**Background**

A water utility is tendering for small robots that mow and inspect its embankments and treatment sites. The wheels are a separate lot, because the utility's workshop will keep the fleet running for years. Each robot needs servo hub motor wheels: driven wheels of 8 inch (200 mm) diameter with the motor inside the hub. They run on wet grass, gravel and paving.

**Goals**

- 5 N m continuously at 310 rpm (160 W), and 12 N m for up to 5 seconds.
- No stops for punctures, and grip on wet grass.
- Travel measured in steps of 0.5 mm or finer.
- A dead robot can be pushed home by hand.
- The workshop can change the wearing parts with hand tools, pullers and a press.

**Constraints**

- Volume: 1,000 wheels a year. This is a middle-priced product; purchase price and downtime both count in the award.
- Load: 640 N upright on each wheel, with up to 200 N sideways at the ground, either way.
- Mass: at most 4.5 kg. Width, without the mounting stub: at most 100 mm.
- Outdoors, -10 to 40 °C, protection IP65.
- Mounting, on one side only: a fixed stub with a 17 mm shank, then M16 x 2 with two flats 12 mm apart, from 61.5 to 92 mm from the tyre's middle. The chassis grips it in a split block whose near face is 55 mm from that middle. A nut only retains it.
- Wiring must reach the chassis without passing outside the block, where stones and stalks catch it.
- The robot's drive is fixed. It gives three phases from 24 V and a 5 V sensor supply. It reads three commutation signals, a two-channel position signal and a 10k thermistor.
- The maker is a medium-sized drive firm with machining, sheet metal, welding, winding, assembly and test. Its suppliers cover castings, forgings, extrusions, stampings, plastics, rubber, sintered parts, electronics, heat treatment and coatings.

# The design

**What the wheel has to push and carry**

At a radius of 100 mm, 5 N m gives 50 N of thrust, or 8% of the wheel's load. The 12 N m peak gives 120 N, the pull of a 19% slope before rolling resistance. At 310 rpm the robot does 3.2 m/s.

The hard case for the structure is 640 N upright with 200 N sideways at the ground. The stub is held on one side, so both bend it the same way in the worst direction.

**Direct drive, with the rotor outside**

A small motor behind a 5:1 planetary stage would need only 1 N m. But its drag reaches the wheel five times over when a dead robot is pushed, and the gears wear. I drive directly.

The rotor goes outside. In the same 112 mm bore, an inner rotor would lose about 20 mm a side to teeth and yoke, leaving a gap diameter near 72 mm. Torque goes with the square of that, so it would give half. Outside, the gap sits at 100 mm. Rated torque is then 5 / 0.05 = 100 N over 2π x 50 x 28 = 8,800 mm², or 11 kPa, which is modest for a machine without a fan.

**Winding for 24 V**

Thirty magnets face 27 teeth across a 0.5 mm gap. Each tooth has 13 turns of four 0.6 mm strands, 1.13 mm² in all. I estimate 0.67 N m per ampere and 0.56 V s/rad, both still to be tested. Rated torque then takes about 7.4 A. At 310 rpm (32.5 rad/s) the motor generates 18 V, which leaves 6 V of the 24 for resistance and inductance.

With 0.18 ohm a phase when hot, the copper loses 3 x 7.4² x 0.18 = 30 W. I expect the winding to settle near 100 °C in 40 °C air. A 19 A peak makes 195 W in 278 g of copper, or 1.8 K a second, so five seconds add 9 K. A thermistor between coils of two phases lets the drive cut back at 115 °C.

**A bearing in each cover**

Both bearings could sit on the chassis side, but the room there allows centres at most 14 mm apart. The side force would load them with 200 x 100 / 14 = 1,430 N. With one in each cover they are 60 mm apart and this falls to 333 N. Half the wheel load brings the worst bearing to 653 N, against a static rating of about 3.2 kN for a 6003.

The chassis-side bearing is held by shoulders and circlips on both rings and takes thrust both ways. The other slides on its journal, and a wave washer preloads the pair. The outer rings turn under the load, so they are pressed in. Aluminium seats ease by about 0.02 mm when 60 K warmer, which is the whole interference, so retaining compound backs them.

**A hollow stub that still holds**

The cable leaves through the shaft. Its 6.5 mm sheath needs a 7.5 mm bore. At the block's face the moment is 640 x 55 + 200 x 100 = 55 N m, and the shank's 457 mm³ sees 121 MPa. If the block gripped only the flats, the thread's root (about 200 mm³) would see 59 N m and 300 MPa. That asks for 42CrMo4, quenched and tempered. Mild steel would yield there.

A 6 x 6 key passes the torque to the stator's carrier: 12 N m at 10 mm is 1,200 N on 30 mm², or 40 MPa.

**Rubber that cannot go flat**

An air tyre would ride softer but punctures. I use solid natural rubber, 68 Shore A, cured onto the rim, with two rows of 20 lugs 10 mm high. In line, the rows would let the wheel drop 0.9 mm between lugs on paving. Set half a pitch apart, they cut that to under 0.2 mm.

**Keeping the steel ring in a warm rim**

The magnets need steel behind them, and the rim is aluminium for mass. The ring is shrunk in with 0.09 mm of interference, but 60 K of warming takes about 0.07 mm of it. A 4 mm dowel through the rim therefore locates the ring and carries the torque if the fit eases.

**Processes at 1,000 a year**

- The rim is gravity die cast in A356. A solid blank would weigh 2.3 kg for a part of about 0.63 kg. Casting asks for drafted pockets and machining stock.
- The covers are turned from 6061 bar. They differ in the middle, so die casting would need two tools, and bearing seats want sound metal. I accept the chips.
- The carrier is cut from a three-spoke 6063 extrusion, so its wire openings come free.
- The 56,000 laminations a year justify a progressive die that also locks them into packs.
- The 2,000 slot insulators are moulded in PA6-GF30.
- The shaft and the steel ring are turned.

Bearings, shaft seal, O-rings, circlips, magnets, key and screws are bought, nearly all in standard sizes.

**Sensing and wiring**

Three Hall latches in widened slot mouths, 40° apart, give the commutation signals. A 16-pole magnet ring on the closed cover turns past an angle chip (not drawn), which sends 1,024 lines a turn. Nothing electrical crosses the turning joint.

One cable carries three 1.25 mm² phase cores and nine thin ones. They leave the shaft by a window inside the stator's chassis-side end, where resin seals them and takes the cable's pull. The boards lie close to coils at 100 °C or more, so the thin cores are soldered in and held with silicone instead of plugged.

**Water and dirt**

A twin-lip seal runs on the nickel-plated shank. Each cover's spigot has a 2 mm O-ring in a 1.6 mm groove, squeezed by a fifth. The far cover is closed, so it needs no shaft seal.

**Building it and opening it**

1. Dowel and ring go into the rim, the tyre is cured on, and only then are the magnets glued in, away from the heat.
2. The lamination pack is pressed onto its carrier, insulated and wound. The cable is potted into the shaft and the stator pressed on.
3. The boards are fitted, soldered and tested.
4. The shaft cover goes on over the cable, and its circlip is fitted.
5. The rotor slides on from the closed side, since the Hall board reaches out past the magnets' inner faces. A rod screwed into the shaft's end guides it against their pull.
6. The closed cover follows, then the shaft seal.

Service runs the other way. The blind bearing needs an internal puller and some heat. The closed cover's middle stands out 5 mm to give the puller's jaws 6.5 mm behind that bearing; a flat cover would leave them 1.5 mm.

**Check against the brief**

The model doesn't yet have the changes called for below: it still lacks the weaker bearing compound, the tyre's aluminium band and wider lug tops, the dowel's seal, and the parking brake with its grip on the shaft cover.

- 5 N m at 310 rpm, and 12 N m for 5 s: not shown yet. With resistance and inductance the speed takes about 22 of the 24 V, and the peak ends 6 K below the cut-back, all on estimates without iron losses. Both are to be tested on a bench before release; if the volts fall short, the coils need fewer turns.
- Punctures: met, since the tyre is solid. Grip on wet grass: to be tested.
- Travel steps: met. 628 mm over 4,096 edges is 0.15 mm, against 0.5 mm.
- Pushing by hand: no gears resist; the magnets' drag is to be tested.
- Wearing parts: met for the seals. Missed for the bearings, whose compound needs heat as well. Before release their compound must be a weaker grade, with a trial to show that it holds in a hot cover and lets a puller draw the bearing cold. Missed for the tyre. It is bonded, so it changes together with rim, ring and magnets. Before release it needs an aluminium band of its own, which the workshop can press on and off the rim; steel could break the mass limit. The band's fit has to be worked out so that it grips without closing the rim's bores, and the dowel, which the bonded tyre seals now, must be sealed in its hole.
- Load: met by calculation for strength at rest, not yet for fatigue. With a stone under the outer end of one row of lugs, 20 mm off the middle, the shaft sees 149 MPa at the block's face, or 360 MPa at the thread's root if only the flats are gripped, both well under its yield of about 750 MPa. The worst bearing sees 870 N. Fatigue at the shaft's 16.2 mm grooves and its thread has still to be worked out, with their notch effect.
- Mass: met, at just under 4 kg of the 4.5 allowed, by adding up the pieces, and still met with the tyre's band, since 4 mm of aluminium in place of rubber adds about 0.15 kg.
- Diameter: met, 200 mm. Width: met, 94 mm of 100. The boss stays 5.5 mm clear of the block.
- Mounting, the wiring's way through the block, and drive connections: met. The 17 mm shank is followed by M16 x 2 with 12 mm flats from 61.5 to 92 mm, the cable runs inside to the stub's end, and its twelve cores match the drive's phases, supply and signals.
- IP65 and the temperature range: to be tested.
- Price and downtime: not costed or timed. Both have to be worked out before the tender.

Weak spots I accept, all but the first and third:

- Nothing holds the wheel without power. That is the other side of being easy to push, so the robot needs its own parking brake. On an embankment a dead robot could otherwise run someone down: before release the brake must be spring-applied with a hand release, sized for the steepest bank, and the shaft cover must give it something to grip.
- The shaft's 17 mm shoulder is too narrow to clamp against. The block must take moment and torque.
- On paving, the wheel stands on one or two lug tops of 77 mm² each, which makes about 8 or 4 MPa. They will squash and wear faster than on grass. This stays open: the tops must be made wider, by an amount to be worked out from the rubber's stiffness and a wear run on paving.
- The soldered inner leads have no keyed plugs and are told apart only by colour.

design.py (build123d, millimetres) builds the pieces and their assembly, and ends with product, the parts list, where each made piece names the folder of its shop programs. Its other words: bodies: what moves as one, the first standing still; joins: how the copies of a body hold; joints: a tree, each at 0 in the pose drawn; flexible: thin and springy; cables: drawn only; order: each copy with the way it comes from, and how far; show: about six seconds of the product at work; stands: false if it is held, hung or bolted down; mounted: what a wall, door or bench holds; part_of: the larger machine; in_place: wound, tied or threaded where it sits; carries: the load of its use; yearly: how many are made in a year; spec: the ratings, loads, sizes and flows of such a product; drives: what moves each axis; tolerances: datums, sizes and fits that matter, by piece. Part 1 of 2:

FILE: design.py
"""Servo hub motor wheel, 8 inch: a gearless 24 V outer-rotor motor inside a lugged solid tyre."""

import math

from build123d import *

# Pieces are drawn about the axle: z = 0 is the middle of the tyre, and +z points to the threaded end.

# Tyre
TYRE_R, ROOT_R, SIDEWALL_R, TYRE_HALF, ROOT_HALF = 100, 90, 84, 30, 25.5
SHOULDER_BLEND, COVER_GAP = 4, 0.3
LUGS, LUG_TOP, LUG_ROOT, LUG_BLEND = 20, 4.5, 10, 1.5
LUG_FROM, LUG_TO, LUG_NOSE, NOSE_BLEND = 3, 20, 4, 6
WHEEL_ANGLE = 113

# Rim
RIM_R, RIM_HALF, RIM_CHAMFER = 72, 25, 1
BEAD_R, BEAD_HALF = 74, 3
WIDE_BORE, NARROW_BORE = 112, 110
POCKET_R, POCKET_W, POCKET_ARC, POCKET_DEPTH, POCKET_DRAFT, POCKET_BLEND = 64, 8, 42, 22, 2.5, 2
TAP_DEPTH, TAP_DRILL, TAP_DRILL_DEPTH, DRILL_POINT = 10, 3.3, 12.5, 140

# Rotor ring and magnets
RING_D, RING_BORE, RING_HALF, RING_LEDGE = 112.09, 106, 16, 1
PIN_D, PIN_L, PIN_PLAY = 4, 20, 0.1
MAGNETS, MAGNET_L, MAGNET_W, AIR_GAP, GLUE = 30, 30, 10.5, 0.5, 0.05

# Covers, each drawn with its outside toward +z
COVER_R, FLAT_R, COVER_Z = 69.5, 54, 39.5
SCREWS, SCREW_R, SCREW_D, SCREW_HOLE, COUNTERBORE, SCREW_SEAT = 6, 60, 4, 4.5, 8, 29
BOSS_D, BOSS_Z, BOSS_BLEND, SEAL_D, SEAL_Z, SEAL_W = 41, 49.5, 2, 30, 37, 6
CLOSED_BOSS_Z, PULLER_Z = 44.5, 41.5  # the closed cover's boss, and the recess in it for a puller's jaws
RIPPLES, RIPPLE_PITCH, RIPPLE_DEPTH, RIPPLE_FLANK = 4, 5, 0.15, 0.5
EDGE, LEAD_IN = 0.3, 0.5
SPIGOT_Z, SPIGOT_PLAY, SPIGOT_WALL, SPIGOT_LEAD = 18, 0.05, 3.5, 1
CORD, GROOVE_Z, GROOVE_W, GROOVE_DEPTH = 2, 20, 2.5, 1.6  # radial O-ring groove
HUB_Z, FIXED_HUB_D, FIXED_HUB_Z, RELIEF_D = 24.5, 42, 22, 28
BORE_CLIP_D, BORE_CLIP_W, BORE_CLIP_T = 37, 1.6, 1.5  # DIN 472 groove
RIB_Z, RIB_W, RIB_R, FLOOR_Z, FLOOR_CORNER, WALL_STEP = 30, 3, 49, 36.5, 5.5, 0.5
BEARING_BORE, BEARING_D, BEARING_W, BEARING_Z, INNER_RING_D = 17, 35, 10, 25, 22.8  # 6003
BALL_CIRCLE, BALL_D, BEARING_PRESS = 26, 4.76, 0.02  # the middle of N7, for an outer ring that turns under the load
CODE_BORE, CODE_D, CODE_W, CODE_PLAY = 44, 56, 5.5, 0.06  # encoder ring

# Shaft; the chassis face is ISO metric M16 x 2 with two flats. The chassis clamps shank and flats in a split block; a nut only retains it, at 25 N m.
SHAFT_END, SHOULDER_Z, THREAD_D, THREAD_PITCH, FLATS, THREAD_CHAMFER = 92, 61.5, 16, 2, 12, 1.3
MARK_Z, MOUTH_D, CABLE_D = 58.5, 9.5, 6.5
CABLE_BORE, BORE_TIP, MOUTH_L, GROMMET_D, GROMMET_L = 7.5, 19.5, 8, 10, 6
TRACK_D = 16.92  # the seal's track, which its nickel brings to 17 h11
THREAD_BLANK, THREAD_UNDER = 15.85, 0.2  # crests and flanks are cut under size, and their nickel brings the thread to 6g
JOURNAL_PLAY = 0.012  # the middle of g6, so that the floating bearing slides
CLIP_D, CLIP_W, CLIP_T = 16.2, 1.1, 1  # DIN 471 groove
SEAT_CLIP_D, SEAT_CLIP_W, SEAT_CLIP_T = 19, 1.3, 1.2  # DIN 471 groove
SEAT_D, SEAT_PRESS, COLLAR_D, COLLAR_Z, COLLAR_END = 20, 0.04, 24, 4, 23.5
SHAFT_START, WASHER_H, WASHER_TURNS, SHIM_D, SHIM_T = -34.5, 2.5, 3, 24, 1
GUIDE_D, GUIDE_DEPTH, GUIDE_DRILL, GUIDE_DRILL_DEPTH, GUIDE_MOUTH = 6, 10, 5, 13, 8  # M6 and a centre, for the rod that guides the rotor on
WINDOW_W, WINDOW_Z, WINDOW_L, WINDOW_FLOOR = 8, 14.5, 16, 4
KEY_W, KEY_L, KEY_Z, KEY_DEPTH, HUB_KEY_DEPTH = 6, 18, -7, 3.5, 2.8  # DIN 6885 A

# Stator core
TEETH, SHEETS, SHEET_T, STATOR_R, CORE_BORE = 27, 56, 0.5, 50, 58
TOOTH_W, SLOT_ROOT, SLOT_TOP, SLOT_LIP, SLOT_MOUTH, HALL_MOUTH, SLOT_CORNER = 4.4, 33, 47.6, 48.8, 2.2, 4.2, 0.3
TAB_W, TAB_H = 4, 1.5
INTERLOCKS, INTERLOCK_R, INTERLOCK_D, INTERLOCK_H, INTERLOCK_PRESS = 9, 30.6, 1, 0.25, 0.02
CORE_HALF, TOOTH_PITCH = SHEETS * SHEET_T / 2, 360 / TEETH
LEAD_ANGLE, HALL_SLOTS = 180, (-3, 0, 3)

# Stator carrier
CARRIER_Z, SEAT_END, CARRIER_END, CARRIER_PRESS, STOP_R, RECESS_R = -18, 15, 16, 0.08, 31, 22.5
LAND_Z, LAND_IN, LAND_OUT = -20, 17.5, 24
POST_R, POST_ANGLE, POST_D, POST_BLEND, NOTCH_W = 26, 40, 8, 1, 10
SPOKES, SPOKE_W, NAVE_R, FELLOE_R, SPOKE_BLEND, TAB_PLAY = 3, 7, 15.5, 24.5, 2.55, 0.1
BOARD_SCREW_R, BOARD_SCREW_D, BOARD_TAP_DEPTH, BOARD_TAP_DRILL, BOARD_DRILL_DEPTH = 21, 3, 6, 2.5, 8

# Slot insulators and coils
PLATE_T, PLATE_BORE, LINER_T, LINER_PLAY = 1.2, 62.4, 0.18, 0.02
GUARD_R, GUARD_T, GUARD_H, GUARD_DRAFT, HEAD_X, HEAD_T, HEAD_W = 31.6, 1.3, 6.5, 1, 47.2, 1.1, 7
COIL_FROM, COIL_TO, COIL_BANDS, COIL_RIPPLE, COIL_GAP, COIL_BULGE = 33.3, 47.1, 9, 0.2, 0.05, 1.2
SPLICE_D, SPLICE_L, SPLICE_TOP, BARREL_D = 5, 14, 3, 3.6

# Boards
BOARD_T, BOARD_CORNER, BOARD_GAP = 1.6, 1.5, 0.5
HALL_IN, HALL_OUT, HALL_ARC, EAR_W = 32, 50.6, 104, 7.8
HALL_R, HALL_W, HALL_T, HALL_H, HALL_PITCH, HALL_HOLE = 48.85, 4, 1.5, 3.1, 1.27, 0.75
NTC_R, NTC_ANGLE, NTC_PITCH, NTC_DROP = 36, HALL_SLOTS[-1] * TOOTH_PITCH, 2.54, 4.2
ROW_R, SIGNAL_ANGLE, LINK_ANGLE, WIRE_PITCH, WIRE_HOLE, SIGNAL_WAYS, LINK_WAYS = 36, 10, -19, 2, 0.6, 9, 4
LEAD_GLUE_W, LEAD_GLUE_H, LEAD_GLUE_BLEND, WIRE_BEND = 3, 4, 1, 2.5
ENCODER_IN, ENCODER_OUT, ENCODER_ARC, BOARD_HOLE, ENCODER_ROW_R, ENCODER_ROW_ANGLE = 13.5, 31, 152, 3.2, 20, 19

# Wires and their potting; a core's place in the sheath is (toward the window, across it)
THICK_D, THIN_D, WINDING_D = 1.9, 0.7, 1.2
SHEATH_Z, CORE_BEND, PHASE_BEND, POTTING_TOP, POTTING_END, POTTING_PLAY = 21, 7, 8, 10, 40, 0.02
THICK_CORES = [(-0.1, -1.45), (-1.45, 0), (-0.1, 1.45)]
THIN_CORES = [(1.45, 1.45), (1.1, 0.75), (1.9, 0.75), (2.05, 0), (1.1, 0), (0.3, 0), (1.9, -0.75), (1.1, -0.75), (1.45, -1.45)]

ON_BASE = (Align.CENTER, Align.CENTER, Align.MIN)
JOURNAL_D = BEARING_BORE - JOURNAL_PLAY
HUB_D = CODE_BORE - CODE_PLAY
PIN_FROM = BEAD_R - PIN_L
STEP_Z = WASHER_H + SHIM_T - BEARING_Z
LINED_W = TOOTH_W + 2 * (LINER_T + LINER_PLAY)
BOARD_Z = CORE_HALF + GUARD_H + BOARD_GAP
POST_ANGLES = (LEAD_ANGLE - POST_ANGLE, LEAD_ANGLE + POST_ANGLE)
BOARD_SCREW_ANGLES = (LEAD_ANGLE - 180 / SPOKES, LEAD_ANGLE + 180 / SPOKES)


def polar(r, angle):
    return r * math.cos(math.radians(angle)), r * math.sin(math.radians(angle))


def corners(sketch, *points):
    """The sketch's vertices at these points."""
    return [v for v in sketch.vertices() if any(math.dist((v.X, v.Y), p) < 0.01 for p in points)]


def both_sides(half):
    """An outline that is symmetric about x, from its half at +y."""
    return [(x, -y) for x, y in half] + half[::-1]


def sector(inner, outer, arc):
    """A part of a ring, symmetric about +x."""
    with BuildSketch() as sketch:
        Circle(outer)
        Circle(inner, mode=Mode.SUBTRACT)
        Polygon((0, 0), *[polar(2 * outer, arc * k / 4) for k in range(-2, 3)], align=None, mode=Mode.INTERSECT)
    return sketch.sketch


def bays(inner, outer, count, rib, corner):
    """The openings between radial ribs; one rib lies on +x."""
    with BuildSketch() as sketch:
        Circle(outer)
        Circle(inner, mode=Mode.SUBTRACT)
        with PolarLocations(outer / 2 + 1, count):
            Rectangle(outer, rib, mode=Mode.SUBTRACT)
        fillet([v for v in sketch.vertices() if v.X > 0 or abs(v.Y) > 0.01], corner)
    return sketch.sketch


def point_length(d):
    return d / 2 / math.tan(math.radians(DRILL_POINT / 2))


def tapped_hole(d, depth, drill, drill_depth):
    """A blind tapped hole, from z = 0 down."""
    with BuildPart() as hole:
        with BuildSketch(Plane.XZ):
            Polygon((0, 0), (0, -drill_depth - point_length(drill)), (drill / 2, -drill_depth), (drill / 2, -depth), (d / 2, -depth), (d / 2, 0), align=None)
        revolve(axis=Axis.Z)
    return hole.part


# ---------------------------------------------------------------- the wheel


def tread():
    """One row of lugs, seen along the axle."""
    flank = (LUG_ROOT - LUG_TOP) / 2 / (TYRE_R - ROOT_R)
    with BuildSketch() as sketch:
        Circle(ROOT_R)
        with PolarLocations(0, LUGS):
            Polygon(*both_sides([(ROOT_R - 1, LUG_ROOT / 2 + flank), (TYRE_R + 1, LUG_TOP / 2 - flank)]), align=None)
        fillet([v for v in sketch.vertices() if math.hypot(v.X, v.Y) < TYRE_R and abs(v.Y) > 1], LUG_BLEND)
    return sketch.sketch


def make_tyre():
    """Solid rubber, 68 Shore A, cured onto the rim; its lips wrap the rim's edges."""
    lip, crease = COVER_R + COVER_GAP, (ROOT_R - 1, ROOT_HALF + 0.5)
    with BuildPart() as row:
        with BuildSketch(Plane.XZ) as section:
            Polygon((BEAD_R, 0), (TYRE_R - LUG_NOSE, 0), (TYRE_R, LUG_FROM), (TYRE_R, LUG_TO), crease, (SIDEWALL_R, TYRE_HALF), (lip, TYRE_HALF),
                    (lip, RIM_HALF), (RIM_R, RIM_HALF), (RIM_R, BEAD_HALF + BEAD_R - RIM_R), (BEAD_R, BEAD_HALF), align=None)
            fillet(corners(section, (SIDEWALL_R, TYRE_HALF)), SHOULDER_BLEND)
            fillet(corners(section, crease), 2 * SHOULDER_BLEND)
            fillet(corners(section, (TYRE_R - LUG_NOSE, 0)), NOSE_BLEND)
        revolve(axis=Axis.Z)
        extrude(tread(), TYRE_HALF, mode=Mode.INTERSECT)
    with BuildPart() as tyre:
        add(row.part, rotation=(0, 0, 180 / LUGS))
        add(row.part, rotation=(180, 0, 0))
    return tyre.part


def rim_pockets(stock=0):
    """The cast pockets between the screw bosses of both faces, carried on through any machining stock."""
    width = POCKET_W + 2 * stock * math.tan(math.radians(POCKET_DRAFT))
    with BuildPart() as pocket:
        with BuildSketch(Plane.XY.offset(RIM_HALF + stock)):
            SlotArc(Edge.make_circle(POCKET_R, start_angle=180 / SCREWS - POCKET_ARC / 2, end_angle=180 / SCREWS + POCKET_ARC / 2), width)
        extrude(amount=POCKET_DEPTH + stock, dir=(0, 0, -1), taper=POCKET_DRAFT)
        fillet(pocket.faces().sort_by(Axis.Z)[0].edges(), POCKET_BLEND)
    return [side * place * pocket.part for side in (Rot(0, 0, 0), Rot(180, 0, 0)) for place in PolarLocations(0, SCREWS)]


def rim_bore():
    """Both spigot seats and the ring's shoulder, from the shaft side down. The lead-ins pass the O-rings."""
    wide, narrow = WIDE_BORE / 2, NARROW_BORE / 2
    return [(wide + LEAD_IN, RIM_HALF), (wide, RIM_HALF - RIM_CHAMFER), (wide, -RING_HALF), (narrow, -RING_HALF), (narrow, RIM_CHAMFER - RIM_HALF), (narrow + LEAD_IN, -RIM_HALF)]


def make_rim():
    bead = [(RIM_R, BEAD_HALF + BEAD_R - RIM_R), (BEAD_R, BEAD_HALF)]
    hole = tapped_hole(SCREW_D, TAP_DEPTH, TAP_DRILL, TAP_DRILL_DEPTH)
    pockets = rim_pockets()
    with BuildPart() as rim:
        with BuildSketch(Plane.XZ):
            Polygon(*rim_bore(), *both_sides([(RIM_R, RIM_HALF), *bead]), align=None)
        revolve(axis=Axis.Z)
        add(pockets, mode=Mode.SUBTRACT)
        with BuildSketch(Plane.YZ):  # the dowel is pressed in flush with the bead, and the tyre seals it
            Circle(PIN_D / 2)
        extrude(amount=TYRE_R, mode=Mode.SUBTRACT)
        with Locations(Pos(0, 0, RIM_HALF), Rot(180, 0, 0) * Pos(0, 0, RIM_HALF)):
            with PolarLocations(SCREW_R, SCREWS):
                add(hole, mode=Mode.SUBTRACT)
    return rim.part


def make_rotor_ring():
    """The magnets' back iron, with a ledge that they stand on. Its keyway slides over the rim's dowel, behind the middle of a magnet."""
    outer, inner, ledge = RING_D / 2, RING_BORE / 2, -MAGNET_L / 2
    with BuildPart() as ring:
        with BuildSketch(Plane.XZ) as section:
            Polygon((inner - RING_LEDGE, -RING_HALF), (outer, -RING_HALF), (outer, RING_HALF), (inner, RING_HALF), (inner, ledge), (inner - RING_LEDGE, ledge), align=None)
            chamfer(corners(section, (outer, -RING_HALF), (outer, RING_HALF), (inner, RING_HALF)), LEAD_IN)
        revolve(axis=Axis.Z)
        with BuildSketch(Plane.YZ.offset(PIN_FROM - PIN_PLAY)):
            SlotCenterPoint((0, -RING_HALF), (0, LEAD_IN), PIN_D + PIN_PLAY)
        extrude(amount=PIN_D, mode=Mode.SUBTRACT)
    return ring.part


def make_ring_pin():
    with BuildPart() as pin:
        Cylinder(PIN_D / 2, PIN_L, align=ON_BASE)
        chamfer(pin.edges().filter_by(GeomType.CIRCLE), 0.4)
    return pin.part


def make_magnet():
    """Thirty close the ring, a glue line apart; a comb jig holds their pitch until the glue has set."""
    with BuildPart() as magnet:
        with BuildSketch():
            add(sector(STATOR_R + AIR_GAP, RING_BORE / 2 - GLUE, 360 / MAGNETS))
            Rectangle(RING_D, MAGNET_W, mode=Mode.INTERSECT)
        extrude(amount=MAGNET_L / 2, both=True)
        chamfer(magnet.faces().sort_by(Axis.Z)[0].edges(), EDGE)
    return magnet.part


def spigot_outline(bore):
    """A cover from its spigot's end to the foot of its bevel, without the O-ring groove."""
    r = (bore - SPIGOT_PLAY) / 2
    return [(r - LEAD_IN, SPIGOT_Z), (r, SPIGOT_Z + SPIGOT_LEAD), (r, RIM_HALF), (COVER_R - EDGE, RIM_HALF), (COVER_R, RIM_HALF + EDGE), (COVER_R, TYRE_HALF)]


def cover_bore(bore, hub_z):
    """A cover's turned inside, from the spigot's end to the bearing's shoulder."""
    wall, seat, shoulder = bore / 2 - SPIGOT_WALL, (BEARING_D - BEARING_PRESS) / 2, BEARING_Z + BEARING_W
    return [(wall + EDGE, SPIGOT_Z), (wall, SPIGOT_Z + EDGE), (wall, hub_z), (seat + LEAD_IN, hub_z), (seat, hub_z + LEAD_IN), (seat, shoulder), (RELIEF_D / 2, shoulder)]


def cover_body(bore, hub_d, hub_z, middle, blends=()):
    """What both covers share: bevel, spigot, bearing hub, six ribs and six counterbores."""
    floor = bays(hub_d / 2, RIB_R, SCREWS, RIB_W, FLOOR_CORNER)
    with BuildPart() as cover:
        with BuildSketch(Plane.XZ) as section:
            Polygon(*cover_bore(bore, hub_z)[::-1], *spigot_outline(bore), (FLAT_R, COVER_Z), *middle, align=None)
            if blends:
                fillet(corners(section, *blends), BOSS_BLEND)
            with Locations((bore / 2 - GROOVE_DEPTH, GROOVE_Z)):
                Rectangle(GROOVE_DEPTH, GROOVE_W, align=Align.MIN, mode=Mode.SUBTRACT)
        revolve(axis=Axis.Z)
        with BuildSketch(Plane.XY.offset(hub_z)):
            Circle(bore / 2 - SPIGOT_WALL - WALL_STEP)
            Circle(hub_d / 2, mode=Mode.SUBTRACT)
        extrude(amount=RIB_Z - hub_z, mode=Mode.SUBTRACT)
        extrude(Pos(0, 0, RIB_Z) * floor, FLOOR_Z - RIB_Z, dir=(0, 0, 1), mode=Mode.SUBTRACT)
        with Locations((0, 0, COVER_Z)):
            with PolarLocations(SCREW_R, SCREWS):
                CounterBoreHole(SCREW_HOLE / 2, COUNTERBORE / 2, COVER_Z - SCREW_SEAT, COVER_Z - RIM_HALF)
    return cover.part


def make_closed_cover():
    """Its hub centres the encoder ring, which lies on the ribs. Its boss makes room behind the bearing for an internal puller."""
    foot = (BOSS_D / 2, COVER_Z)
    body = cover_body(NARROW_BORE, HUB_D, HUB_Z, [foot, (BOSS_D / 2, CLOSED_BOSS_Z - EDGE), (BOSS_D / 2 - EDGE, CLOSED_BOSS_Z), (0, CLOSED_BOSS_Z), (0, PULLER_Z), (RELIEF_D / 2, PULLER_Z)], [foot])
    with BuildPart() as cover:
        add(body)
        chamfer([e for e in cover.edges().filter_by(GeomType.CIRCLE).filter_by_position(Axis.Z, HUB_Z - 0.01, HUB_Z + 0.01) if abs(e.radius - HUB_D / 2) < 0.01], LEAD_IN)
    return cover.part


def ripples():
    """The shallow turned rings in the shaft cover's flat, from the inside out."""
    crests = [FLAT_R - k * RIPPLE_PITCH for k in range(RIPPLES, 0, -1)]
    return [p for r in crests for p in ((r, COVER_Z), (r + RIPPLE_FLANK, COVER_Z - RIPPLE_DEPTH))]


def seal_bore():
    return [(SEAL_D / 2 + EDGE, BOSS_Z), (SEAL_D / 2, BOSS_Z - 2 * LEAD_IN), (SEAL_D / 2, SEAL_Z), (RELIEF_D / 2, SEAL_Z)]


def make_shaft_cover():
    """Its bearing is the fixed one: a shoulder and a circlip take side thrust both ways."""
    foot = (BOSS_D / 2, COVER_Z)
    body = cover_body(WIDE_BORE, FIXED_HUB_D, FIXED_HUB_Z, [*ripples()[::-1], foot, (BOSS_D / 2, BOSS_Z - EDGE), (BOSS_D / 2 - EDGE, BOSS_Z), *seal_bore()], [foot])
    with BuildPart() as cover:
        add(body)
        with Locations((0, 0, BEARING_Z - BORE_CLIP_W)):
            Cylinder(BORE_CLIP_D / 2, BORE_CLIP_W, align=ON_BASE, mode=Mode.SUBTRACT)
    return cover.part


def make_bore_circlip():
    groove = BORE_CLIP_D / 2
    with BuildPart() as clip:
        with BuildSketch():
            Circle(groove)
            with Locations((0.7, 0)):
                Circle(groove - 2.7, mode=Mode.SUBTRACT)
            add(sector(groove - 5.4, groove - 1, 56))
            with Locations((groove, 0)):
                Rectangle(groove, 5, mode=Mode.SUBTRACT)
            with Locations(polar(groove - 3.2, 19), polar(groove - 3.2, -19)):
                Circle(1.25, mode=Mode.SUBTRACT)
        extrude(amount=BORE_CLIP_T)
    return clip.part


def make_o_ring(bore):
    # round, as sold; its groove squeezes it by a fifth
    with BuildPart() as ring:
        Torus((bore + CORD) / 2, CORD / 2)
    return ring.part


def make_encoder_ring():
    with BuildPart() as ring:
        with BuildSketch():
            Circle(CODE_D / 2)
            Circle(CODE_BORE / 2, mode=Mode.SUBTRACT)
        extrude(amount=CODE_W)
        chamfer(ring.edges().filter_by(GeomType.CIRCLE), EDGE)
    return ring.part


def make_bearing_inner_ring():
    with BuildPart() as ring:
        with BuildSketch():
            Circle(INNER_RING_D / 2)
            Circle(BEARING_BORE / 2, mode=Mode.SUBTRACT)
        extrude(amount=BEARING_W)
        chamfer(ring.edges().filter_by(GeomType.CIRCLE).sort_by(SortBy.RADIUS)[:2], EDGE)
        with Locations((0, 0, BEARING_W / 2)):
            Torus(BALL_CIRCLE / 2, BALL_D / 2 + 0.02, mode=Mode.SUBTRACT)
    return ring.part


def make_bearing_outer_ring():
    """With its balls and its two sunken seals."""
    inner, land, outer, sunk = INNER_RING_D / 2 + 0.2, 14.8, BEARING_D / 2, 0.4
    with BuildPart() as ring:
        with BuildSketch(Plane.XZ) as section:
            Polygon((inner, sunk), (land, sunk), (land, 0), (outer, 0), (outer, BEARING_W), (land, BEARING_W), (land, BEARING_W - sunk), (inner, BEARING_W - sunk), align=None)
            chamfer(corners(section, (outer, 0), (outer, BEARING_W)), EDGE)
            with Locations((BALL_CIRCLE / 2, BEARING_W / 2)):
                Circle(BALL_D / 2)
        revolve(axis=Axis.Z)
    return ring.part


def make_shaft_seal():
    """ISO 6194 twin-lip seal with grease between the lips, its spring toward the weather; the lips are drawn into the shaft."""
    outer, shaft = SEAL_D / 2, BEARING_BORE / 2
    with BuildPart() as seal:
        with BuildSketch(Plane.XZ):
            Polygon((shaft - 0.1, 0), (outer - EDGE, 0), (outer, EDGE), (outer, SEAL_W), (outer - 1.8, SEAL_W), (outer - 1.8, 1.8), (shaft + 1.8, 1.8),
                    (shaft + 1.2, 3), (shaft + 1.2, 5.2), (shaft + 0.6, 5.2), (shaft - 0.2, 4.2), (shaft + 0.4, 2.6), (shaft + 0.8, 1.2), (shaft - 0.1, EDGE), align=None)
        revolve(axis=Axis.Z)
    return seal.part


def make_seal_spring():
    with BuildPart() as spring:
        with Locations((0, 0, 4.2)):
            Torus(BEARING_BORE / 2 + 1.85, 0.7)
    return spring.part


def make_cover_screw():
    with BuildPart() as screw:
        with BuildSketch(Plane.XZ):
            Polygon((0, -12), (1.55, -12), (2, -11.52), (2, 0), (3.5, 0), (3.5, 3.6), (3.15, 4), (0, 4), align=None)
        revolve(axis=Axis.Z)
        with BuildSketch(Plane.XY.offset(4)):
            RegularPolygon(1.5, 6, major_radius=False)
        extrude(amount=-2.2, mode=Mode.SUBTRACT)
    return screw.part


# ---------------------------------------------------------------- the stator


def shaft_outline():
    """From the closed end to the threaded end, without the grooves."""
    journal, seat, collar, thread = JOURNAL_D / 2, (SEAT_D + SEAT_PRESS) / 2, COLLAR_D / 2, THREAD_D / 2
    return [(journal - LEAD_IN, SHAFT_START), (journal, SHAFT_START + 2 * LEAD_IN), (journal, STEP_Z), (seat - EDGE, STEP_Z), (seat, STEP_Z + 2 * LEAD_IN), (seat, COLLAR_Z),
            (collar, COLLAR_Z), (collar, COLLAR_END), (collar - BEARING_Z + COLLAR_END, BEARING_Z), (journal, BEARING_Z), (journal, SHOULDER_Z - LEAD_IN),
            (BEARING_BORE / 2 - EDGE, SHOULDER_Z), (thread, SHOULDER_Z), (thread, SHAFT_END - THREAD_CHAMFER), (thread - THREAD_CHAMFER, SHAFT_END)]


def cable_bore():
    """From the threaded end in: the grommet's seat, then the narrower bore."""
    mouth, bore, seat = MOUTH_D / 2, CABLE_BORE / 2, SHAFT_END - MOUTH_L
    return [(mouth + EDGE, SHAFT_END), (mouth, SHAFT_END - EDGE), (mouth, seat), (bore, seat - point_length(MOUTH_D - CABLE_BORE)), (bore, BORE_TIP + point_length(CABLE_BORE)), (0, BORE_TIP)]


def make_shaft():
    guide = tapped_hole(GUIDE_D, GUIDE_DEPTH, GUIDE_DRILL, GUIDE_DRILL_DEPTH)
    with BuildPart() as shaft:
        with BuildSketch(Plane.XZ):
            Polygon((0, SHAFT_START + GUIDE_MOUTH / 2), (GUIDE_MOUTH / 2, SHAFT_START), *shaft_outline(), *cable_bore(), align=None)
            with Locations((TRACK_D / 2, BEARING_Z + BEARING_W)):
                Rectangle(1, SHAFT_END, align=Align.MIN, mode=Mode.SUBTRACT)
            with Locations((CLIP_D / 2, BEARING_Z + BEARING_W), (CLIP_D / 2, MARK_Z)):
                Rectangle(1, CLIP_W, align=Align.MIN, mode=Mode.SUBTRACT)
            with Locations((SEAT_CLIP_D / 2, CARRIER_Z - SEAT_CLIP_W)):
                Rectangle(1, SEAT_CLIP_W, align=Align.MIN, mode=Mode.SUBTRACT)
        revolve(axis=Axis.Z)
        with Locations(Pos(0, 0, SHAFT_START) * Rot(180, 0, 0)):
            add(guide, mode=Mode.SUBTRACT)
        with Locations((0, 0, SHOULDER_Z)):
            with PolarLocations(FLATS / 2, 2):
                Box(THREAD_D, THREAD_D, SHAFT_END, align=(Align.MIN, Align.CENTER, Align.MIN), mode=Mode.SUBTRACT)
        with BuildSketch(Plane.YZ.offset(SEAT_D / 2 - KEY_DEPTH)):
            with Locations((0, KEY_Z)):
                SlotOverall(KEY_L, KEY_W, rotation=90)
        extrude(amount=KEY_W, mode=Mode.SUBTRACT)
        with BuildSketch(Plane.YZ.offset(WINDOW_FLOOR)):  # the wires leave the bore here
            with Locations((0, WINDOW_Z)):
                SlotOverall(WINDOW_L, WINDOW_W, rotation=90)
        extrude(amount=-COLLAR_D, mode=Mode.SUBTRACT)
    return shaft.part


def make_key():
    with BuildPart() as key:
        with BuildSketch(Plane.YZ):
            SlotOverall(KEY_L, KEY_W, rotation=90)
        extrude(amount=KEY_W)
    return key.part


def make_circlip(groove_d, thickness, back, lug, hole):
    groove = groove_d / 2
    with BuildPart() as clip:
        with BuildSketch():
            with Locations((-0.5, 0)):
                Circle(groove + back - 0.5)
            add(sector(groove, groove + lug, 50))
            Circle(groove, mode=Mode.SUBTRACT)
            with Locations((groove + lug / 2, 0)):
                Rectangle(6, 1.6, mode=Mode.SUBTRACT)
            with Locations(polar(groove + lug / 2, 14), polar(groove + lug / 2, -14)):
                Circle(hole / 2, mode=Mode.SUBTRACT)
        extrude(amount=thickness)
    return clip.part


def make_wave_washer():
    """Three turns of three waves, crest to crest, drawn a little into the shim and the ring that they press on."""
    strip, squeeze, merge = 0.3, 0.04, 0.1
    pitch = (WASHER_H + 2 * squeeze - merge) / WASHER_TURNS
    rise = (pitch + merge - strip) / 2
    with BuildPart() as washer:
        for k in range(WASHER_TURNS):
            rims = [Edge.make_spline([(*polar(r, a), k * pitch - squeeze + rise * (1 + (-1) ** k * math.cos(math.radians(3 * a + 90)))) for a in range(0, 360, 10)], periodic=True)
                    for r in (8.7 + k % 2 * merge, 11 - k % 2 * merge)]
            add(Solid.extrude(Face.make_surface_from_curves(*rims), (0, 0, strip)))
    return washer.part


def make_shim():
    with BuildPart() as shim:
        with BuildSketch():
            Circle(SHIM_D / 2)
            Circle(BEARING_BORE / 2 + 0.05, mode=Mode.SUBTRACT)
        extrude(amount=SHIM_T)
    return shim.part


def carrier_windows():
    """The openings between the spokes; the bosses under the Hall board's posts stand in one of them."""
    posts = [polar(POST_R, a) for a in POST_ANGLES]
    with BuildSketch() as windows:
        add(bays(NAVE_R, FELLOE_R, SPOKES, SPOKE_W, SPOKE_BLEND))
        with Locations(*posts):
            Circle(POST_D / 2, mode=Mode.SUBTRACT)
        fillet([v for v in windows.vertices() if any(abs(math.dist((v.X, v.Y), p) - POST_D / 2) < 0.01 for p in posts)], POST_BLEND)
    return windows.sketch


def carrier_outline():
    """From the posts' tops to the lands under the encoder board. The seat is 1 longer than the core."""
    seat = (CORE_BORE + CARRIER_PRESS) / 2
    return [(seat - LEAD_IN, BOARD_Z), (seat - LEAD_IN, CARRIER_END), (seat, SEAT_END), (seat, -CORE_HALF), (STOP_R, -CORE_HALF), (STOP_R, CARRIER_Z + EDGE), (STOP_R - EDGE, CARRIER_Z),
            (LAND_OUT, CARRIER_Z), (LAND_OUT, LAND_Z)]


def carrier_bore():
    bore = SEAT_D / 2
    return [(RECESS_R, BOARD_Z), (RECESS_R, COLLAR_Z), (bore + LEAD_IN, COLLAR_Z), (bore, COLLAR_Z - LEAD_IN), (bore, CARRIER_Z), (LAND_IN, CARRIER_Z), (LAND_IN, LAND_Z)]


def carrier_notches():
    """The two arcs along which the felloe is cut down, so that only the posts stand."""
    clear = math.degrees((POST_D + NOTCH_W) / 2 / POST_R)
    return [(POST_ANGLES[0] + clear, POST_ANGLES[1] - clear), (POST_ANGLES[1] + clear - 360, POST_ANGLES[0] - clear)]


def make_carrier():
    """A three-spoke extrusion, turned for the core and recessed for the wires."""
    windows, hole = carrier_windows(), tapped_hole(BOARD_SCREW_D, BOARD_TAP_DEPTH, BOARD_TAP_DRILL, BOARD_DRILL_DEPTH)
    with BuildPart() as carrier:
        with BuildSketch(Plane.XZ):
            Polygon(*carrier_bore(), *carrier_outline()[::-1], align=None)
        revolve(axis=Axis.Z)
        with BuildSketch():
            add(windows)
            Rectangle(SEAT_D / 2 + HUB_KEY_DEPTH, KEY_W, align=(Align.MIN, Align.CENTER))
            with Locations((CORE_BORE / 2 - TAB_H - EDGE, 0)):
                Rectangle(2 * TAB_W, TAB_W + 2 * TAB_PLAY, align=(Align.MIN, Align.CENTER))
        extrude(amount=BEARING_Z, both=True, mode=Mode.SUBTRACT)
        with BuildSketch(Plane.XY.offset(CARRIER_END)):
            for start, end in carrier_notches():
                SlotArc(Edge.make_circle(POST_R, start_angle=start, end_angle=end), NOTCH_W)
        extrude(amount=BOARD_Z, dir=(0, 0, 1), mode=Mode.SUBTRACT)
        with Locations(*[Pos(*polar(BOARD_SCREW_R, a), LAND_Z) * Rot(180, 0, 0) for a in BOARD_SCREW_ANGLES], *[Pos(*polar(POST_R, a), BOARD_Z) for a in POST_ANGLES]):
            add(hole, mode=Mode.SUBTRACT)
    return carrier.part


def slot_half(x, inset=0):
    """Half the width of a slot at x along its middle, inside a lining."""
    a = math.radians(TOOTH_PITCH / 2)
    return x * math.tan(a) - (TOOTH_W / 2 + inset) / math.cos(a)


def slot_outline(mouth):
    top = slot_half(SLOT_TOP)
    lip = SLOT_TOP + (SLOT_LIP - SLOT_TOP) * (top - mouth / 2) / (top - SLOT_MOUTH / 2)
    return both_sides([(SLOT_ROOT, slot_half(SLOT_ROOT)), (SLOT_TOP, top), (lip, mouth / 2), (STATOR_R + 1, mouth / 2)])


def slots():
    """The angle and the mouth of each slot; three are widened for the Hall sensors."""
    return [(LEAD_ANGLE + k * TOOTH_PITCH, HALL_MOUTH if k in HALL_SLOTS else SLOT_MOUTH) for k in range(-(TEETH // 2), TEETH // 2 + 1)]


def make_lamination():
    """Half-sheared pegs lock each sheet into the pits of the next, so that the core leaves the die as one pack, 28 +-0.25 high."""
    with BuildPart() as sheet:
        with BuildSketch() as outline:
            Circle(STATOR_R)
            Circle(CORE_BORE / 2, mode=Mode.SUBTRACT)
            with Locations((CORE_BORE / 2, 0)):
                Rectangle(2 * TAB_H, TAB_W)
            for angle, mouth in slots():
                with Locations(Rot(0, 0, angle)):
                    Polygon(*slot_outline(mouth), align=None, mode=Mode.SUBTRACT)
            fillet([v for v in outline.vertices() if SLOT_ROOT < math.hypot(v.X, v.Y) < SLOT_TOP + EDGE], SLOT_CORNER)
        extrude(amount=SHEET_T)
        with PolarLocations(INTERLOCK_R, INTERLOCKS, TOOTH_PITCH):
            Cylinder(INTERLOCK_D / 2, INTERLOCK_H, align=ON_BASE, mode=Mode.SUBTRACT)
            with Locations((0, 0, SHEET_T)):
                Cylinder((INTERLOCK_D + INTERLOCK_PRESS) / 2, INTERLOCK_H, align=ON_BASE)
    return sheet.part


def make_slot_liner():
    """Folded paper that lines the slot along +x, through the core and both insulators."""
    with BuildPart() as liner:
        with BuildSketch() as section:
            for inset, end, mode in ((LINER_PLAY, COIL_TO, Mode.ADD), (LINER_PLAY + LINER_T, SLOT_TOP, Mode.SUBTRACT)):
                Polygon(*both_sides([(x, slot_half(x, inset)) for x in (SLOT_ROOT + inset, end)]), align=None, mode=mode)
            fillet(section.vertices().group_by(Axis.X)[0], SLOT_CORNER)
        extrude(amount=CORE_HALF + PLATE_T, both=True)
    return liner.part


def make_slot_insulator():
    """An end plate on z = 0, with guards that keep the coils in; its tab runs in the carrier's groove."""
    lean = (GUARD_H - PLATE_T) * math.tan(math.radians(GUARD_DRAFT))
    with BuildPart() as insulator:
        with BuildSketch():
            RegularPolygon(SLOT_ROOT, TEETH, major_radius=False)
            with PolarLocations(GUARD_R, TEETH):
                Rectangle(HEAD_X - GUARD_R, TOOTH_W, align=(Align.MIN, Align.CENTER))
            with PolarLocations(HEAD_X + HEAD_T / 2, TEETH):
                Rectangle(HEAD_T, HEAD_W)
            Circle(PLATE_BORE / 2, mode=Mode.SUBTRACT)
            with Locations((CORE_BORE / 2 - TAB_H, 0)):
                Rectangle(GUARD_R - CORE_BORE / 2 + TAB_H, TAB_W, align=(Align.MIN, Align.CENTER))
        extrude(amount=PLATE_T)
        with BuildSketch(Plane.XY.offset(PLATE_T)):
            with PolarLocations(HEAD_X + HEAD_T / 2, TEETH):
                Rectangle(HEAD_T, HEAD_W)
        extrude(amount=GUARD_H - PLATE_T, taper=GUARD_DRAFT)
        with BuildSketch(Plane.XZ):
            Polygon((GUARD_R, PLATE_T), (GUARD_R + GUARD_T, PLATE_T), (GUARD_R + GUARD_T - lean, GUARD_H), (GUARD_R + lean, GUARD_H), align=None)
        revolve(axis=Axis.Z)
    return insulator.part


def coil_build(x):
    """How far the wire stands off the tooth's side at x: it fills half the slot."""
    return x * math.tan(math.radians(TOOTH_PITCH / 2)) - LINED_W / 2 - COIL_GAP


def coil_top(x):
    return CORE_HALF + PLATE_T + coil_build(x) + COIL_BULGE


def make_coil():
    # 13 turns of four strands on the tooth that lies along +x, the middle one of each three wound the other way; the layers are one bundle
    with BuildPart() as coil:
        for k in range(2 * COIL_BANDS + 1):
            x, sunk = COIL_FROM + (COIL_TO - COIL_FROM) * k / (2 * COIL_BANDS), COIL_RIPPLE * (1 - k % 2)
            with BuildSketch(Plane.YZ.offset(x)):
                RectangleRounded(LINED_W + 2 * (coil_build(x) - sunk), 2 * (coil_top(x) - sunk), coil_build(x) + COIL_BULGE - sunk)
        loft(ruled=True)
        Box(2 * STATOR_R, LINED_W, 2 * (CORE_HALF + PLATE_T), mode=Mode.SUBTRACT)
    return coil.part


def splice_places():
    """The outer corners of the carrier's windows that hold the splices of U, W, V and the star point."""
    r = FELLOE_R - SPOKE_BLEND
    off = math.degrees(math.asin((SPOKE_W / 2 + SPOKE_BLEND) / r))
    return [(r, a) for a in (off, 360 / SPOKES - off, 720 / SPOKES + off, 360 - off)]


def make_splice_sleeve():
    with BuildPart() as sleeve:
        with BuildSketch(Plane.XZ) as section:
            Polygon((0, -SPLICE_L), (SPLICE_D / 2, -SPLICE_L), (SPLICE_D / 2, 0), (BARREL_D / 2, 0), (BARREL_D / 2, 2 - SPLICE_L), (0, 2 - SPLICE_L), align=None)
            fillet(corners(section, (SPLICE_D / 2, -SPLICE_L)), 1.5)
        revolve(axis=Axis.Z)
    return sleeve.part


def make_splice_barrel():
    with BuildPart() as barrel:
        with Locations((0, 0, 2 - SPLICE_L)):
            Cylinder(BARREL_D / 2, SPLICE_L - 3, align=ON_BASE)
    return barrel.part


def make_potting():
    """Poured into the shaft's window, which faces +x and up, with the grommet as a dam. It covers the sheath's end and wets each core, so it seals the cable and takes its pull."""
    turn = Axis((CORE_BEND, 0, SHEATH_Z), (0, -1, 0))
    with BuildSketch(Plane.XY.offset(SHEATH_Z)) as cores:
        for places, d in ((THICK_CORES, THICK_D), (THIN_CORES, THIN_D)):
            with Locations(*places):
                Circle(d / 2)
    with BuildPart() as potting:
        with BuildSketch(Plane.YZ.offset(POTTING_TOP)):
            with Locations((0, WINDOW_Z)):
                SlotOverall(WINDOW_L - 2 * POTTING_PLAY, WINDOW_W - 2 * POTTING_PLAY, rotation=90)
        extrude(amount=POTTING_PLAY - POTTING_TOP - WINDOW_FLOOR)
        with Locations((0, 0, SHEATH_Z)):
            Cylinder(CABLE_BORE / 2 - POTTING_PLAY, POTTING_END - SHEATH_Z, align=ON_BASE)
            Cylinder(CABLE_D / 2, POTTING_END, align=ON_BASE, mode=Mode.SUBTRACT)
        revolve(cores.sketch.faces(), turn, 90, mode=Mode.SUBTRACT)
        extrude(cores.sketch.rotate(turn, 90), POTTING_TOP, dir=(1, 0, 0), mode=Mode.SUBTRACT)
    return potting.part


def make_grommet():
    """A plain rubber sleeve, sunk in the shaft's mouth and squeezed on to the cable."""
    with BuildPart() as grommet:
        with BuildSketch():
            Circle(GROMMET_D / 2)
            Circle(CABLE_D / 2, mode=Mode.SUBTRACT)
        extrude(amount=GROMMET_L)
    return grommet.part


# ---------------------------------------------------------------- boards and sensors; +x is the middle of each board

HALL_PLACES = [Rot(0, 0, k * TOOTH_PITCH) * Pos(HALL_R, 0) for k in HALL_SLOTS]
NTC_PLACE = Rot(0, 0, NTC_ANGLE) * Pos(NTC_R, 0)
EAR_PLACES = [Rot(0, 0, a - LEAD_ANGLE) * Pos(POST_R, 0) for a in POST_ANGLES]
SIGNAL_ROW = Rot(0, 0, SIGNAL_ANGLE) * Pos(ROW_R, 0)
LINK_ROW = Rot(0, 0, LINK_ANGLE) * Pos(ROW_R, 0)
ENCODER_ROW = Rot(0, 0, ENCODER_ROW_ANGLE) * Pos(ENCODER_ROW_R, 0)


def wire_places(row, ways):
    """A row of plated holes that a lead's cores are soldered into; the first lies toward +y."""
    return [row * Pos(0, ((ways - 1) / 2 - k) * WIRE_PITCH) for k in range(ways)]


def board_outline(inner, outer, arc):
    with BuildSketch() as outline:
        add(sector(inner, outer, arc))
        fillet([v for v in outline.vertices() if abs(v.Y) > 1], BOARD_CORNER)
    return outline.sketch


def hall_outline():
    """An arc over the coil ends, with two ears that reach in to the carrier's posts."""
    with BuildSketch() as outline:
        add(board_outline(HALL_IN, HALL_OUT, HALL_ARC))
        with Locations(*[place * Pos(EAR_W / 2, 0) for place in EAR_PLACES]):
            SlotOverall(2 * EAR_W, EAR_W)
        fillet([v for v in outline.vertices() if abs(math.hypot(v.X, v.Y) - HALL_IN) < 0.01 and abs(abs(math.degrees(math.atan2(v.Y, v.X))) - POST_ANGLE) < 8], POST_BLEND)
    return outline.sketch


def make_hall_board():
    with BuildPart() as board:
        extrude(hall_outline(), BOARD_T, dir=(0, 0, 1))
        with Locations(*EAR_PLACES):
            Hole(BOARD_HOLE / 2)
        with Locations(*HALL_PLACES):
            with GridLocations(0, HALL_PITCH, 1, 3):
                Hole(HALL_HOLE / 2)
        with Locations(NTC_PLACE):
            with GridLocations(0, NTC_PITCH, 1, 2):
                Hole(HALL_HOLE / 2)
        with Locations(*wire_places(SIGNAL_ROW, SIGNAL_WAYS), *wire_places(LINK_ROW, LINK_WAYS)):
            Hole(WIRE_HOLE / 2)
    return board.part


def make_encoder_board():
    with BuildPart() as board:
        extrude(board_outline(ENCODER_IN, ENCODER_OUT, ENCODER_ARC), BOARD_T, dir=(0, 0, 1))
        with Locations(*[polar(BOARD_SCREW_R, a - LEAD_ANGLE) for a in BOARD_SCREW_ANGLES]):
            Hole(BOARD_HOLE / 2)
        with Locations(*wire_places(ENCODER_ROW, LINK_WAYS)):
            Hole(WIRE_HOLE / 2)
    return board.part


def make_hall_sensor():
    """A flat TO-92 that reaches from the board's underside, z = 0, into a slot's mouth between two phases, where it is glued to both coils."""
    drop, half, slant = BOARD_Z - CORE_HALF + 0.5, HALL_W / 2 - 2 * GLUE, math.radians(TOOTH_PITCH / 2)
    back = (COIL_TO + GLUE) / math.cos(slant) - HALL_R
    with BuildPart() as sensor:
        with BuildSketch(Plane.XY.offset(-drop)):  # the body and the dab of glue behind it are one
            Rectangle(HALL_T, HALL_W)
            Polygon(*both_sides([(0, half)]), (back - half * math.tan(slant), half), (back, 0), (back - half * math.tan(slant), -half), align=None)
        extrude(amount=-HALL_H)
        chamfer(sensor.edges().filter_by(Axis.Z).group_by(Axis.X)[-1], 0.6)
        with Locations((0, 0, -drop)):
            with GridLocations(0, HALL_PITCH, 1, 3):
                Cylinder(0.25, drop + BOARD_T + 1, align=ON_BASE)
    return sensor.part


def make_thermistor():
    """It lies between a coil of W and one of U, so that it feels a stall on any two phases."""
    coil = make_coil()
    with BuildPart() as bead:
        with BuildSketch():  # the bead and the dab of heat-conducting glue that beds it are one
            SlotOverall(4.2, 2.4, rotation=90)
        extrude(amount=-NTC_DROP)
        with Locations(*[Pos(-NTC_R, 0, GLUE - BOARD_Z) * Rot(0, 0, side * TOOTH_PITCH / 2) for side in (-1, 1)]):
            add(coil, mode=Mode.SUBTRACT)
        with GridLocations(0, NTC_PITCH, 1, 2):
            Cylinder(0.25, BOARD_T + 1, align=ON_BASE)
    return bead.part


def make_lead_glue(ways, bend=0):
    """A bead of silicone on a board, z = 0, that holds a row of cores so that none flexes at its solder. With a bend they turn toward -x inside it."""
    with BuildSketch() as cores:
        with GridLocations(0, WIRE_PITCH, 1, ways):
            Circle(THIN_D / 2)
    with BuildPart() as glue:
        with Locations((-bend / 2, 0)):
            Box(bend + LEAD_GLUE_W, (ways - 1) * WIRE_PITCH + LEAD_GLUE_W, LEAD_GLUE_H, align=ON_BASE)
        fillet(glue.edges().filter_by(Axis.Y).group_by(Axis.Z)[-1], LEAD_GLUE_BLEND)
        if bend:
            turn = Axis((-bend, 0, 0), (0, -1, 0))
            revolve(cores.sketch.faces(), turn, 90, mode=Mode.SUBTRACT)
            extrude(cores.sketch.rotate(turn, 90), LEAD_GLUE_W, dir=(-1, 0, 0), mode=Mode.SUBTRACT)
        else:
            extrude(cores.sketch, LEAD_GLUE_H, dir=(0, 0, 1), mode=Mode.SUBTRACT)
    return glue.part


def make_board_screw():
    with BuildPart() as screw:
        with BuildSketch(Plane.XZ):
            with BuildLine():
                Polyline((1.15, 1.65), (0, 1.65), (0, -6), (1.15, -6), (1.5, -5.64), (1.5, 0), (2.85, 0), (2.85, 0.25))
                RadiusArc((2.85, 0.25), (1.15, 1.65), -3.2)
            make_face()
        revolve(axis=Axis.Z)
        with BuildSketch(Plane.XY.offset(1.65)):
            RegularPolygon(1, 6, major_radius=False)
        extrude(amount=-1.1, mode=Mode.SUBTRACT)
    return screw.part

# ---------------------------------------------------------------- places

STATOR = Location((0, 0, TYRE_R), (-90, 0, 0))
WHEEL = STATOR * Rot(0, 0, -WHEEL_ANGLE)
FLIP = Rot(180, 0, 0)
LEAD = STATOR * Rot(0, 0, LEAD_ANGLE)
HALL = LEAD * Pos(0, 0, BOARD_Z)
ENCODER = LEAD * Pos(0, 0, LAND_Z) * FLIP
SIGNAL_JOINTS = HALL * SIGNAL_ROW * Pos(0, 0, BOARD_T)
LINK_JOINTS = HALL * LINK_ROW * Pos(0, 0, BOARD_T)
ENCODER_JOINTS = ENCODER * ENCODER_ROW * FLIP
SPLICES = [STATOR * Pos(*polar(r, a), SPLICE_TOP) for r, a in splice_places()]
BOARD_SCREW_PLACES = [ENCODER * Pos(*polar(BOARD_SCREW_R, a - LEAD_ANGLE)) for a in BOARD_SCREW_ANGLES] + [HALL * place for place in EAR_PLACES]
MAGNET_PLACES = [WHEEL * Rot(0, 0, k * 360 / MAGNETS) for k in range(MAGNETS)]

if __name__ == "__main__":
    magnet, screw, lamination, insulator, coil = make_magnet(), make_cover_screw(), make_lamination(), make_slot_insulator(), make_coil()
    inner_ring, outer_ring, sensor = make_bearing_inner_ring(), make_bearing_outer_ring(), make_hall_sensor()
    sleeve, barrel, board_screw, liner = make_splice_sleeve(), make_splice_barrel(), make_board_screw(), make_slot_liner()
    assembly = Compound(children=[
        STATOR * make_shaft(),  # Shaft-1
        STATOR * Pos(SEAT_D / 2 - KEY_DEPTH, 0, KEY_Z) * make_key(),  # Key-1
        STATOR * make_carrier(),  # Stator carrier-1
        *[STATOR * Pos(0, 0, k * SHEET_T - CORE_HALF) * lamination for k in range(SHEETS)],  # Stator lamination
        *[STATOR * side * Pos(0, 0, CORE_HALF) * insulator for side in (Rot(0, 0, 0), FLIP)],  # Slot insulator
        *[STATOR * Rot(0, 0, (k + 0.5) * TOOTH_PITCH) * liner for k in range(TEETH)],  # Slot liner
        *[STATOR * Rot(0, 0, k * TOOTH_PITCH) * coil for k in range(TEETH)],  # Stator coil
        *[place * sleeve for place in SPLICES],  # Splice sleeve
        *[place * barrel for place in SPLICES],  # Splice terminal
        HALL * make_hall_board(),  # Hall board-1
        *[HALL * place * sensor for place in HALL_PLACES],  # Hall sensor
        HALL * NTC_PLACE * make_thermistor(),  # Thermistor-1
        SIGNAL_JOINTS * make_lead_glue(SIGNAL_WAYS, WIRE_BEND),  # Signal lead glue-1
        LINK_JOINTS * make_lead_glue(LINK_WAYS, WIRE_BEND),  # Link lead glue-1
        ENCODER * make_encoder_board(),  # Encoder board-1
        ENCODER_JOINTS * make_lead_glue(LINK_WAYS),  # Encoder lead glue-1
        *[place * Pos(0, 0, BOARD_T) * board_screw for place in BOARD_SCREW_PLACES],  # Board screw, thread lock
        LEAD * make_potting(),  # Cable potting-1
        STATOR * Pos(0, 0, SHAFT_END - MOUTH_L) * make_grommet(),  # Cable grommet-1
        STATOR * Pos(0, 0, STEP_Z - SHIM_T) * make_shim(),  # Shim washer-1
        STATOR * Pos(0, 0, -BEARING_Z) * make_wave_washer(),  # Wave washer-1
        STATOR * Pos(0, 0, BEARING_Z + BEARING_W) * make_circlip(CLIP_D, CLIP_T, 2.3, 3.8, 1.7),  # Bearing circlip-1
        STATOR * Pos(0, 0, CARRIER_Z - SEAT_CLIP_T) * make_circlip(SEAT_CLIP_D, SEAT_CLIP_T, 2.6, 4, 2),  # Carrier circlip-1
        WHEEL * Pos(0, 0, BEARING_Z - BORE_CLIP_T) * make_bore_circlip(),  # Bore circlip-1
        *[STATOR * side * Pos(0, 0, BEARING_Z) * inner_ring for side in (Rot(0, 0, 0), FLIP)],  # Bearing inner ring
        *[WHEEL * side * Pos(0, 0, BEARING_Z) * outer_ring for side in (Rot(0, 0, 0), FLIP)],  # Bearing outer ring
        WHEEL * make_tyre(),  # Tyre-1
        WHEEL * make_rim(),  # Rim-1
        WHEEL * make_rotor_ring(),  # Rotor ring-1
        WHEEL * Pos(PIN_FROM, 0) * Rot(0, 90, 0) * make_ring_pin(),  # Ring pin-1
        *[place * magnet for place in MAGNET_PLACES[0::2]],  # North magnet
        *[place * magnet for place in MAGNET_PLACES[1::2]],  # South magnet
        WHEEL * make_shaft_cover(),  # Shaft cover-1
        WHEEL * FLIP * make_closed_cover(),  # Closed cover-1
        WHEEL * Pos(0, 0, GROOVE_Z + GROOVE_W / 2) * make_o_ring(WIDE_BORE - 2 * CORD),  # Shaft cover O-ring-1
        WHEEL * Pos(0, 0, -GROOVE_Z - GROOVE_W / 2) * make_o_ring(NARROW_BORE - 2 * CORD),  # Closed cover O-ring-1
        WHEEL * FLIP * Pos(0, 0, HUB_Z) * make_encoder_ring(),  # Encoder ring-1
        WHEEL * Pos(0, 0, SEAL_Z) * make_shaft_seal(),  # Shaft seal-1
        WHEEL * Pos(0, 0, SEAL_Z) * make_seal_spring(),  # Seal garter-1
        *[WHEEL * side * Rot(0, 0, k * 360 / SCREWS) * Pos(SCREW_R, 0, SCREW_SEAT) * screw for side in (Rot(0, 0, 0), FLIP) for k in range(SCREWS)],  # Cover screw, thread lock
    ])


# ---------------------------------------------------------------- wiring


def copies(name, count, first=1):
    return [f"{name}-{k}" for k in range(first, first + count)]


def spot(place, x=0, y=0, z=0):
    return [round(v, 2) for v in (place * Pos(x, y, z)).position]


def heading(place, x=0, y=0, z=0):
    return [round(v, 3) for v in ((place * Pos(x, y, z)).position - place.position).normalized()]


def via(r, angle, z, way):
    """A point of a wire on the stator, and its direction there: outward, round and along the axle."""
    place = STATOR * Rot(0, 0, angle)
    return ["stator", spot(place, r, 0, z), heading(place, *way)]


def wire(d, finish, *through):
    return {"d": d, "finish": finish, "through": list(through)}


def winding_link(start, end, r, side, height):
    """Enamelled wire from one coil's end, over its neighbours, to another's."""
    turn = 1 if end > start else -1
    steps = max(round(abs(end - start) / 1.5), 2)
    over = [via(r, (start + (end - start) * k / steps) * TOOTH_PITCH, side * height, (0, turn, 0)) for k in range(1, steps)]
    return wire(WINDING_D, "copper", via(r, start * TOOTH_PITCH, side * coil_top(r), (0, turn, side * 0.5)), *over, via(r, end * TOOTH_PITCH, side * coil_top(r), (0, turn, -side * 0.5)))


def winding_lead(tooth, splice, r, height):
    """Enamelled wire from a coil, over the guard ring and down into a splice."""
    (splice_r, to), start = splice_places()[splice], tooth * TOOTH_PITCH
    sweep = (to - start + 180) % 360 - 180
    steps = max(round(abs(sweep) / 25), 1)
    turn = math.copysign(1, sweep) * (steps > 1)
    over = [via(r, start + sweep * k / steps, height, (0, turn, 0)) for k in range(1, steps)]
    return wire(WINDING_D, "copper", via(38, start, coil_top(38), (-1, 0, 1.2)), via(32, start + 3 * turn, height + 0.5, (-1, turn, 0)), *over,
                via(splice_r + 0.4, to, 14, (0, 0, -1)), via(splice_r + 0.8, to, SPLICE_TOP - 1, (0, 0, -1)))


def potted(u, v):
    """A core's way through the potting, from the sheath's end round to the window's mouth."""
    r = CORE_BEND - u
    bend = [["stator", spot(LEAD, CORE_BEND - r * c, v, SHEATH_Z - r * s), heading(LEAD, x=s, z=-c)] for c, s in (polar(1, a) for a in (0, 45, 90))]
    return [*bend, ["stator", spot(LEAD, POTTING_TOP, v, SHEATH_Z - r), heading(LEAD, x=1)]]


def phase_wire(colour, splice, side, *bends):
    """One of the cable's thick cores, from the sheath's end through the window, and round the shaft to its splice."""
    (splice_r, to), (u, v) = splice_places()[splice], THICK_CORES[splice]
    r = PHASE_BEND + side * v
    turn = [["stator", spot(LEAD, POTTING_TOP + r * s, v - side * r * (1 - c), SHEATH_Z - CORE_BEND + u), heading(LEAD, x=c, y=-side * s)]
            for c, s in (polar(1, a) for a in (45, 90))]
    return wire(THICK_D, f"{colour} plastic", *potted(u, v), *turn, *bends, via(splice_r - 0.5, to, SPLICE_TOP - 1, (0, 0, -1)))


def glued(hole, out):
    """A core's way through the glue on the Hall board: out of its hole (1), or into it (-1)."""
    bend = [["stator", spot(hole, WIRE_BEND * (c - 1), 0, WIRE_BEND * s), heading(hole, x=-out * s, z=out * c)] for c, s in (polar(1, a) for a in (0, 45, 90))]
    return [*bend, ["stator", spot(hole, -WIRE_BEND - LEAD_GLUE_W / 2, 0, WIRE_BEND), heading(hole, x=-out)]][::out]


def signal_wire(k, colour):
    """One of the cable's thin cores, from the sheath's end through the window to its hole in the Hall board."""
    return wire(THIN_D, f"{colour} plastic", *potted(*THIN_CORES[k]), ["stator", spot(LEAD, 20, 2 + (SIGNAL_WAYS // 2 - k) * WIRE_PITCH / 2, 18.5), heading(LEAD, x=1, y=0.2, z=0.5)],
                *glued(wire_places(SIGNAL_JOINTS, SIGNAL_WAYS)[k], -1))


def link_wire(k, colour):
    """One core of the lead from the Hall board, through the carrier's window, to the encoder board."""
    start, down, end = (wire_places(row, LINK_WAYS)[k] for row in (LINK_JOINTS, LEAD * Rot(0, 0, LINK_ANGLE), ENCODER_JOINTS))
    return wire(THIN_D, f"{colour} plastic", *glued(start, 1), ["stator", spot(down, 22.5, 0, 16), IN], *[["stator", spot(end, z=z), IN] for z in (LEAD_GLUE_H, 0)])


def core_end(u, v):
    """Where a core leaves the sheath's free end, measured from its middle; there the thin cores lie underneath."""
    way = Vector(CABLE_WAYS[-1]).normalized()
    across = way.cross(Vector(0, 0, -1)).normalized()
    return [round(c, 2) for c in across.cross(way) * u + across * v]


def tail(d, finish, *offsets):
    """A core at the cable's free end, through points measured from the end of the sheath."""
    points = [Vector(CABLE_PATH[-1]) + Vector(offset) for offset in offsets]
    ways = [points[min(k + 1, len(points) - 1)] - points[max(k - 1, 0)] for k in range(len(points))]
    return wire(d, finish, *[["stator", list(p), [round(v, 2) for v in way.normalized()]] for p, way in zip(points, ways)])


OUT, IN, BLUE = [0, 1, 0], [0, -1, 0], "#6f9fe8"
CABLE_PATH = [(0, SHAFT_END, TYRE_R), (-21, 122, 86), (-46, 127, 74), (-72, 123, 61), (-102, 112, 48), (-131, 100, 35), (-164, 85, 21)]
CABLE_WAYS = [OUT, (-0.8, 0.4, -0.4), (-0.9, 0, -0.4), (-0.9, -0.25, -0.4), (-0.85, -0.35, -0.37), (-0.85, -0.37, -0.37), (-0.75, -0.52, -0.38)]
PHASE_TAILS = {"yellow": [(-13, -6, -4), (-24, -11, -9), (-29, -12, -11)], BLUE: [(-10, -8, -2), (-21, -17, -5), (-24, -19, -6)],
               "green": [(-11, -9, -6), (-20, -13, -12), (-27, -18, -15)]}
SIGNAL_TAILS = {BLUE: [(-11, -15, -9), (-9, -30, -16)], "green": [(-8, -13, -8), (-22, -35, -19)], "yellow": [(-8, -12, -8), (-20, -37, -19)],
                "red": [(-13, -13, -4), (-18, -36, -11)], "black": [(-10, -11, -8), (-22, -32, -19)],
                "white": [(-13, -6, -2), (-23, -12, -7)], "purple": [(-9, -6, -7), (-16, -11, -12)],
                "grey": [(-12, -5, -4), (-19, -9, -9)], "orange": [(-10, -4, -6), (-17, -8, -11)]}
SIGNAL_PINS = (BLUE, "orange", "grey", "green", "yellow", "red", "black", "white", "purple")
LINK_PINS = ("purple", "white", "black", "red")
# The first tooth of each group of three, in the wire's order, for U, V and W. Hall A, B and C stand between U and V, V and W, and W and U, and switch as those lines' voltages pass zero.
PHASE_GROUPS = [(-1, 8, 17), (20, 11, 2), (5, 14, 23)]
LINKS = [winding_link(first + k, first + k + 1, 40 + 3 * k, -1, coil_top(40 + 3 * k) + 1.2) for groups in PHASE_GROUPS for first in groups for k in (0, 1)]
LINKS += [winding_link(a + 2, b, 35.5 + 1.4 * p, -1, BOARD_Z) for p, groups in enumerate(PHASE_GROUPS) for a, b in zip(groups, groups[1:])]
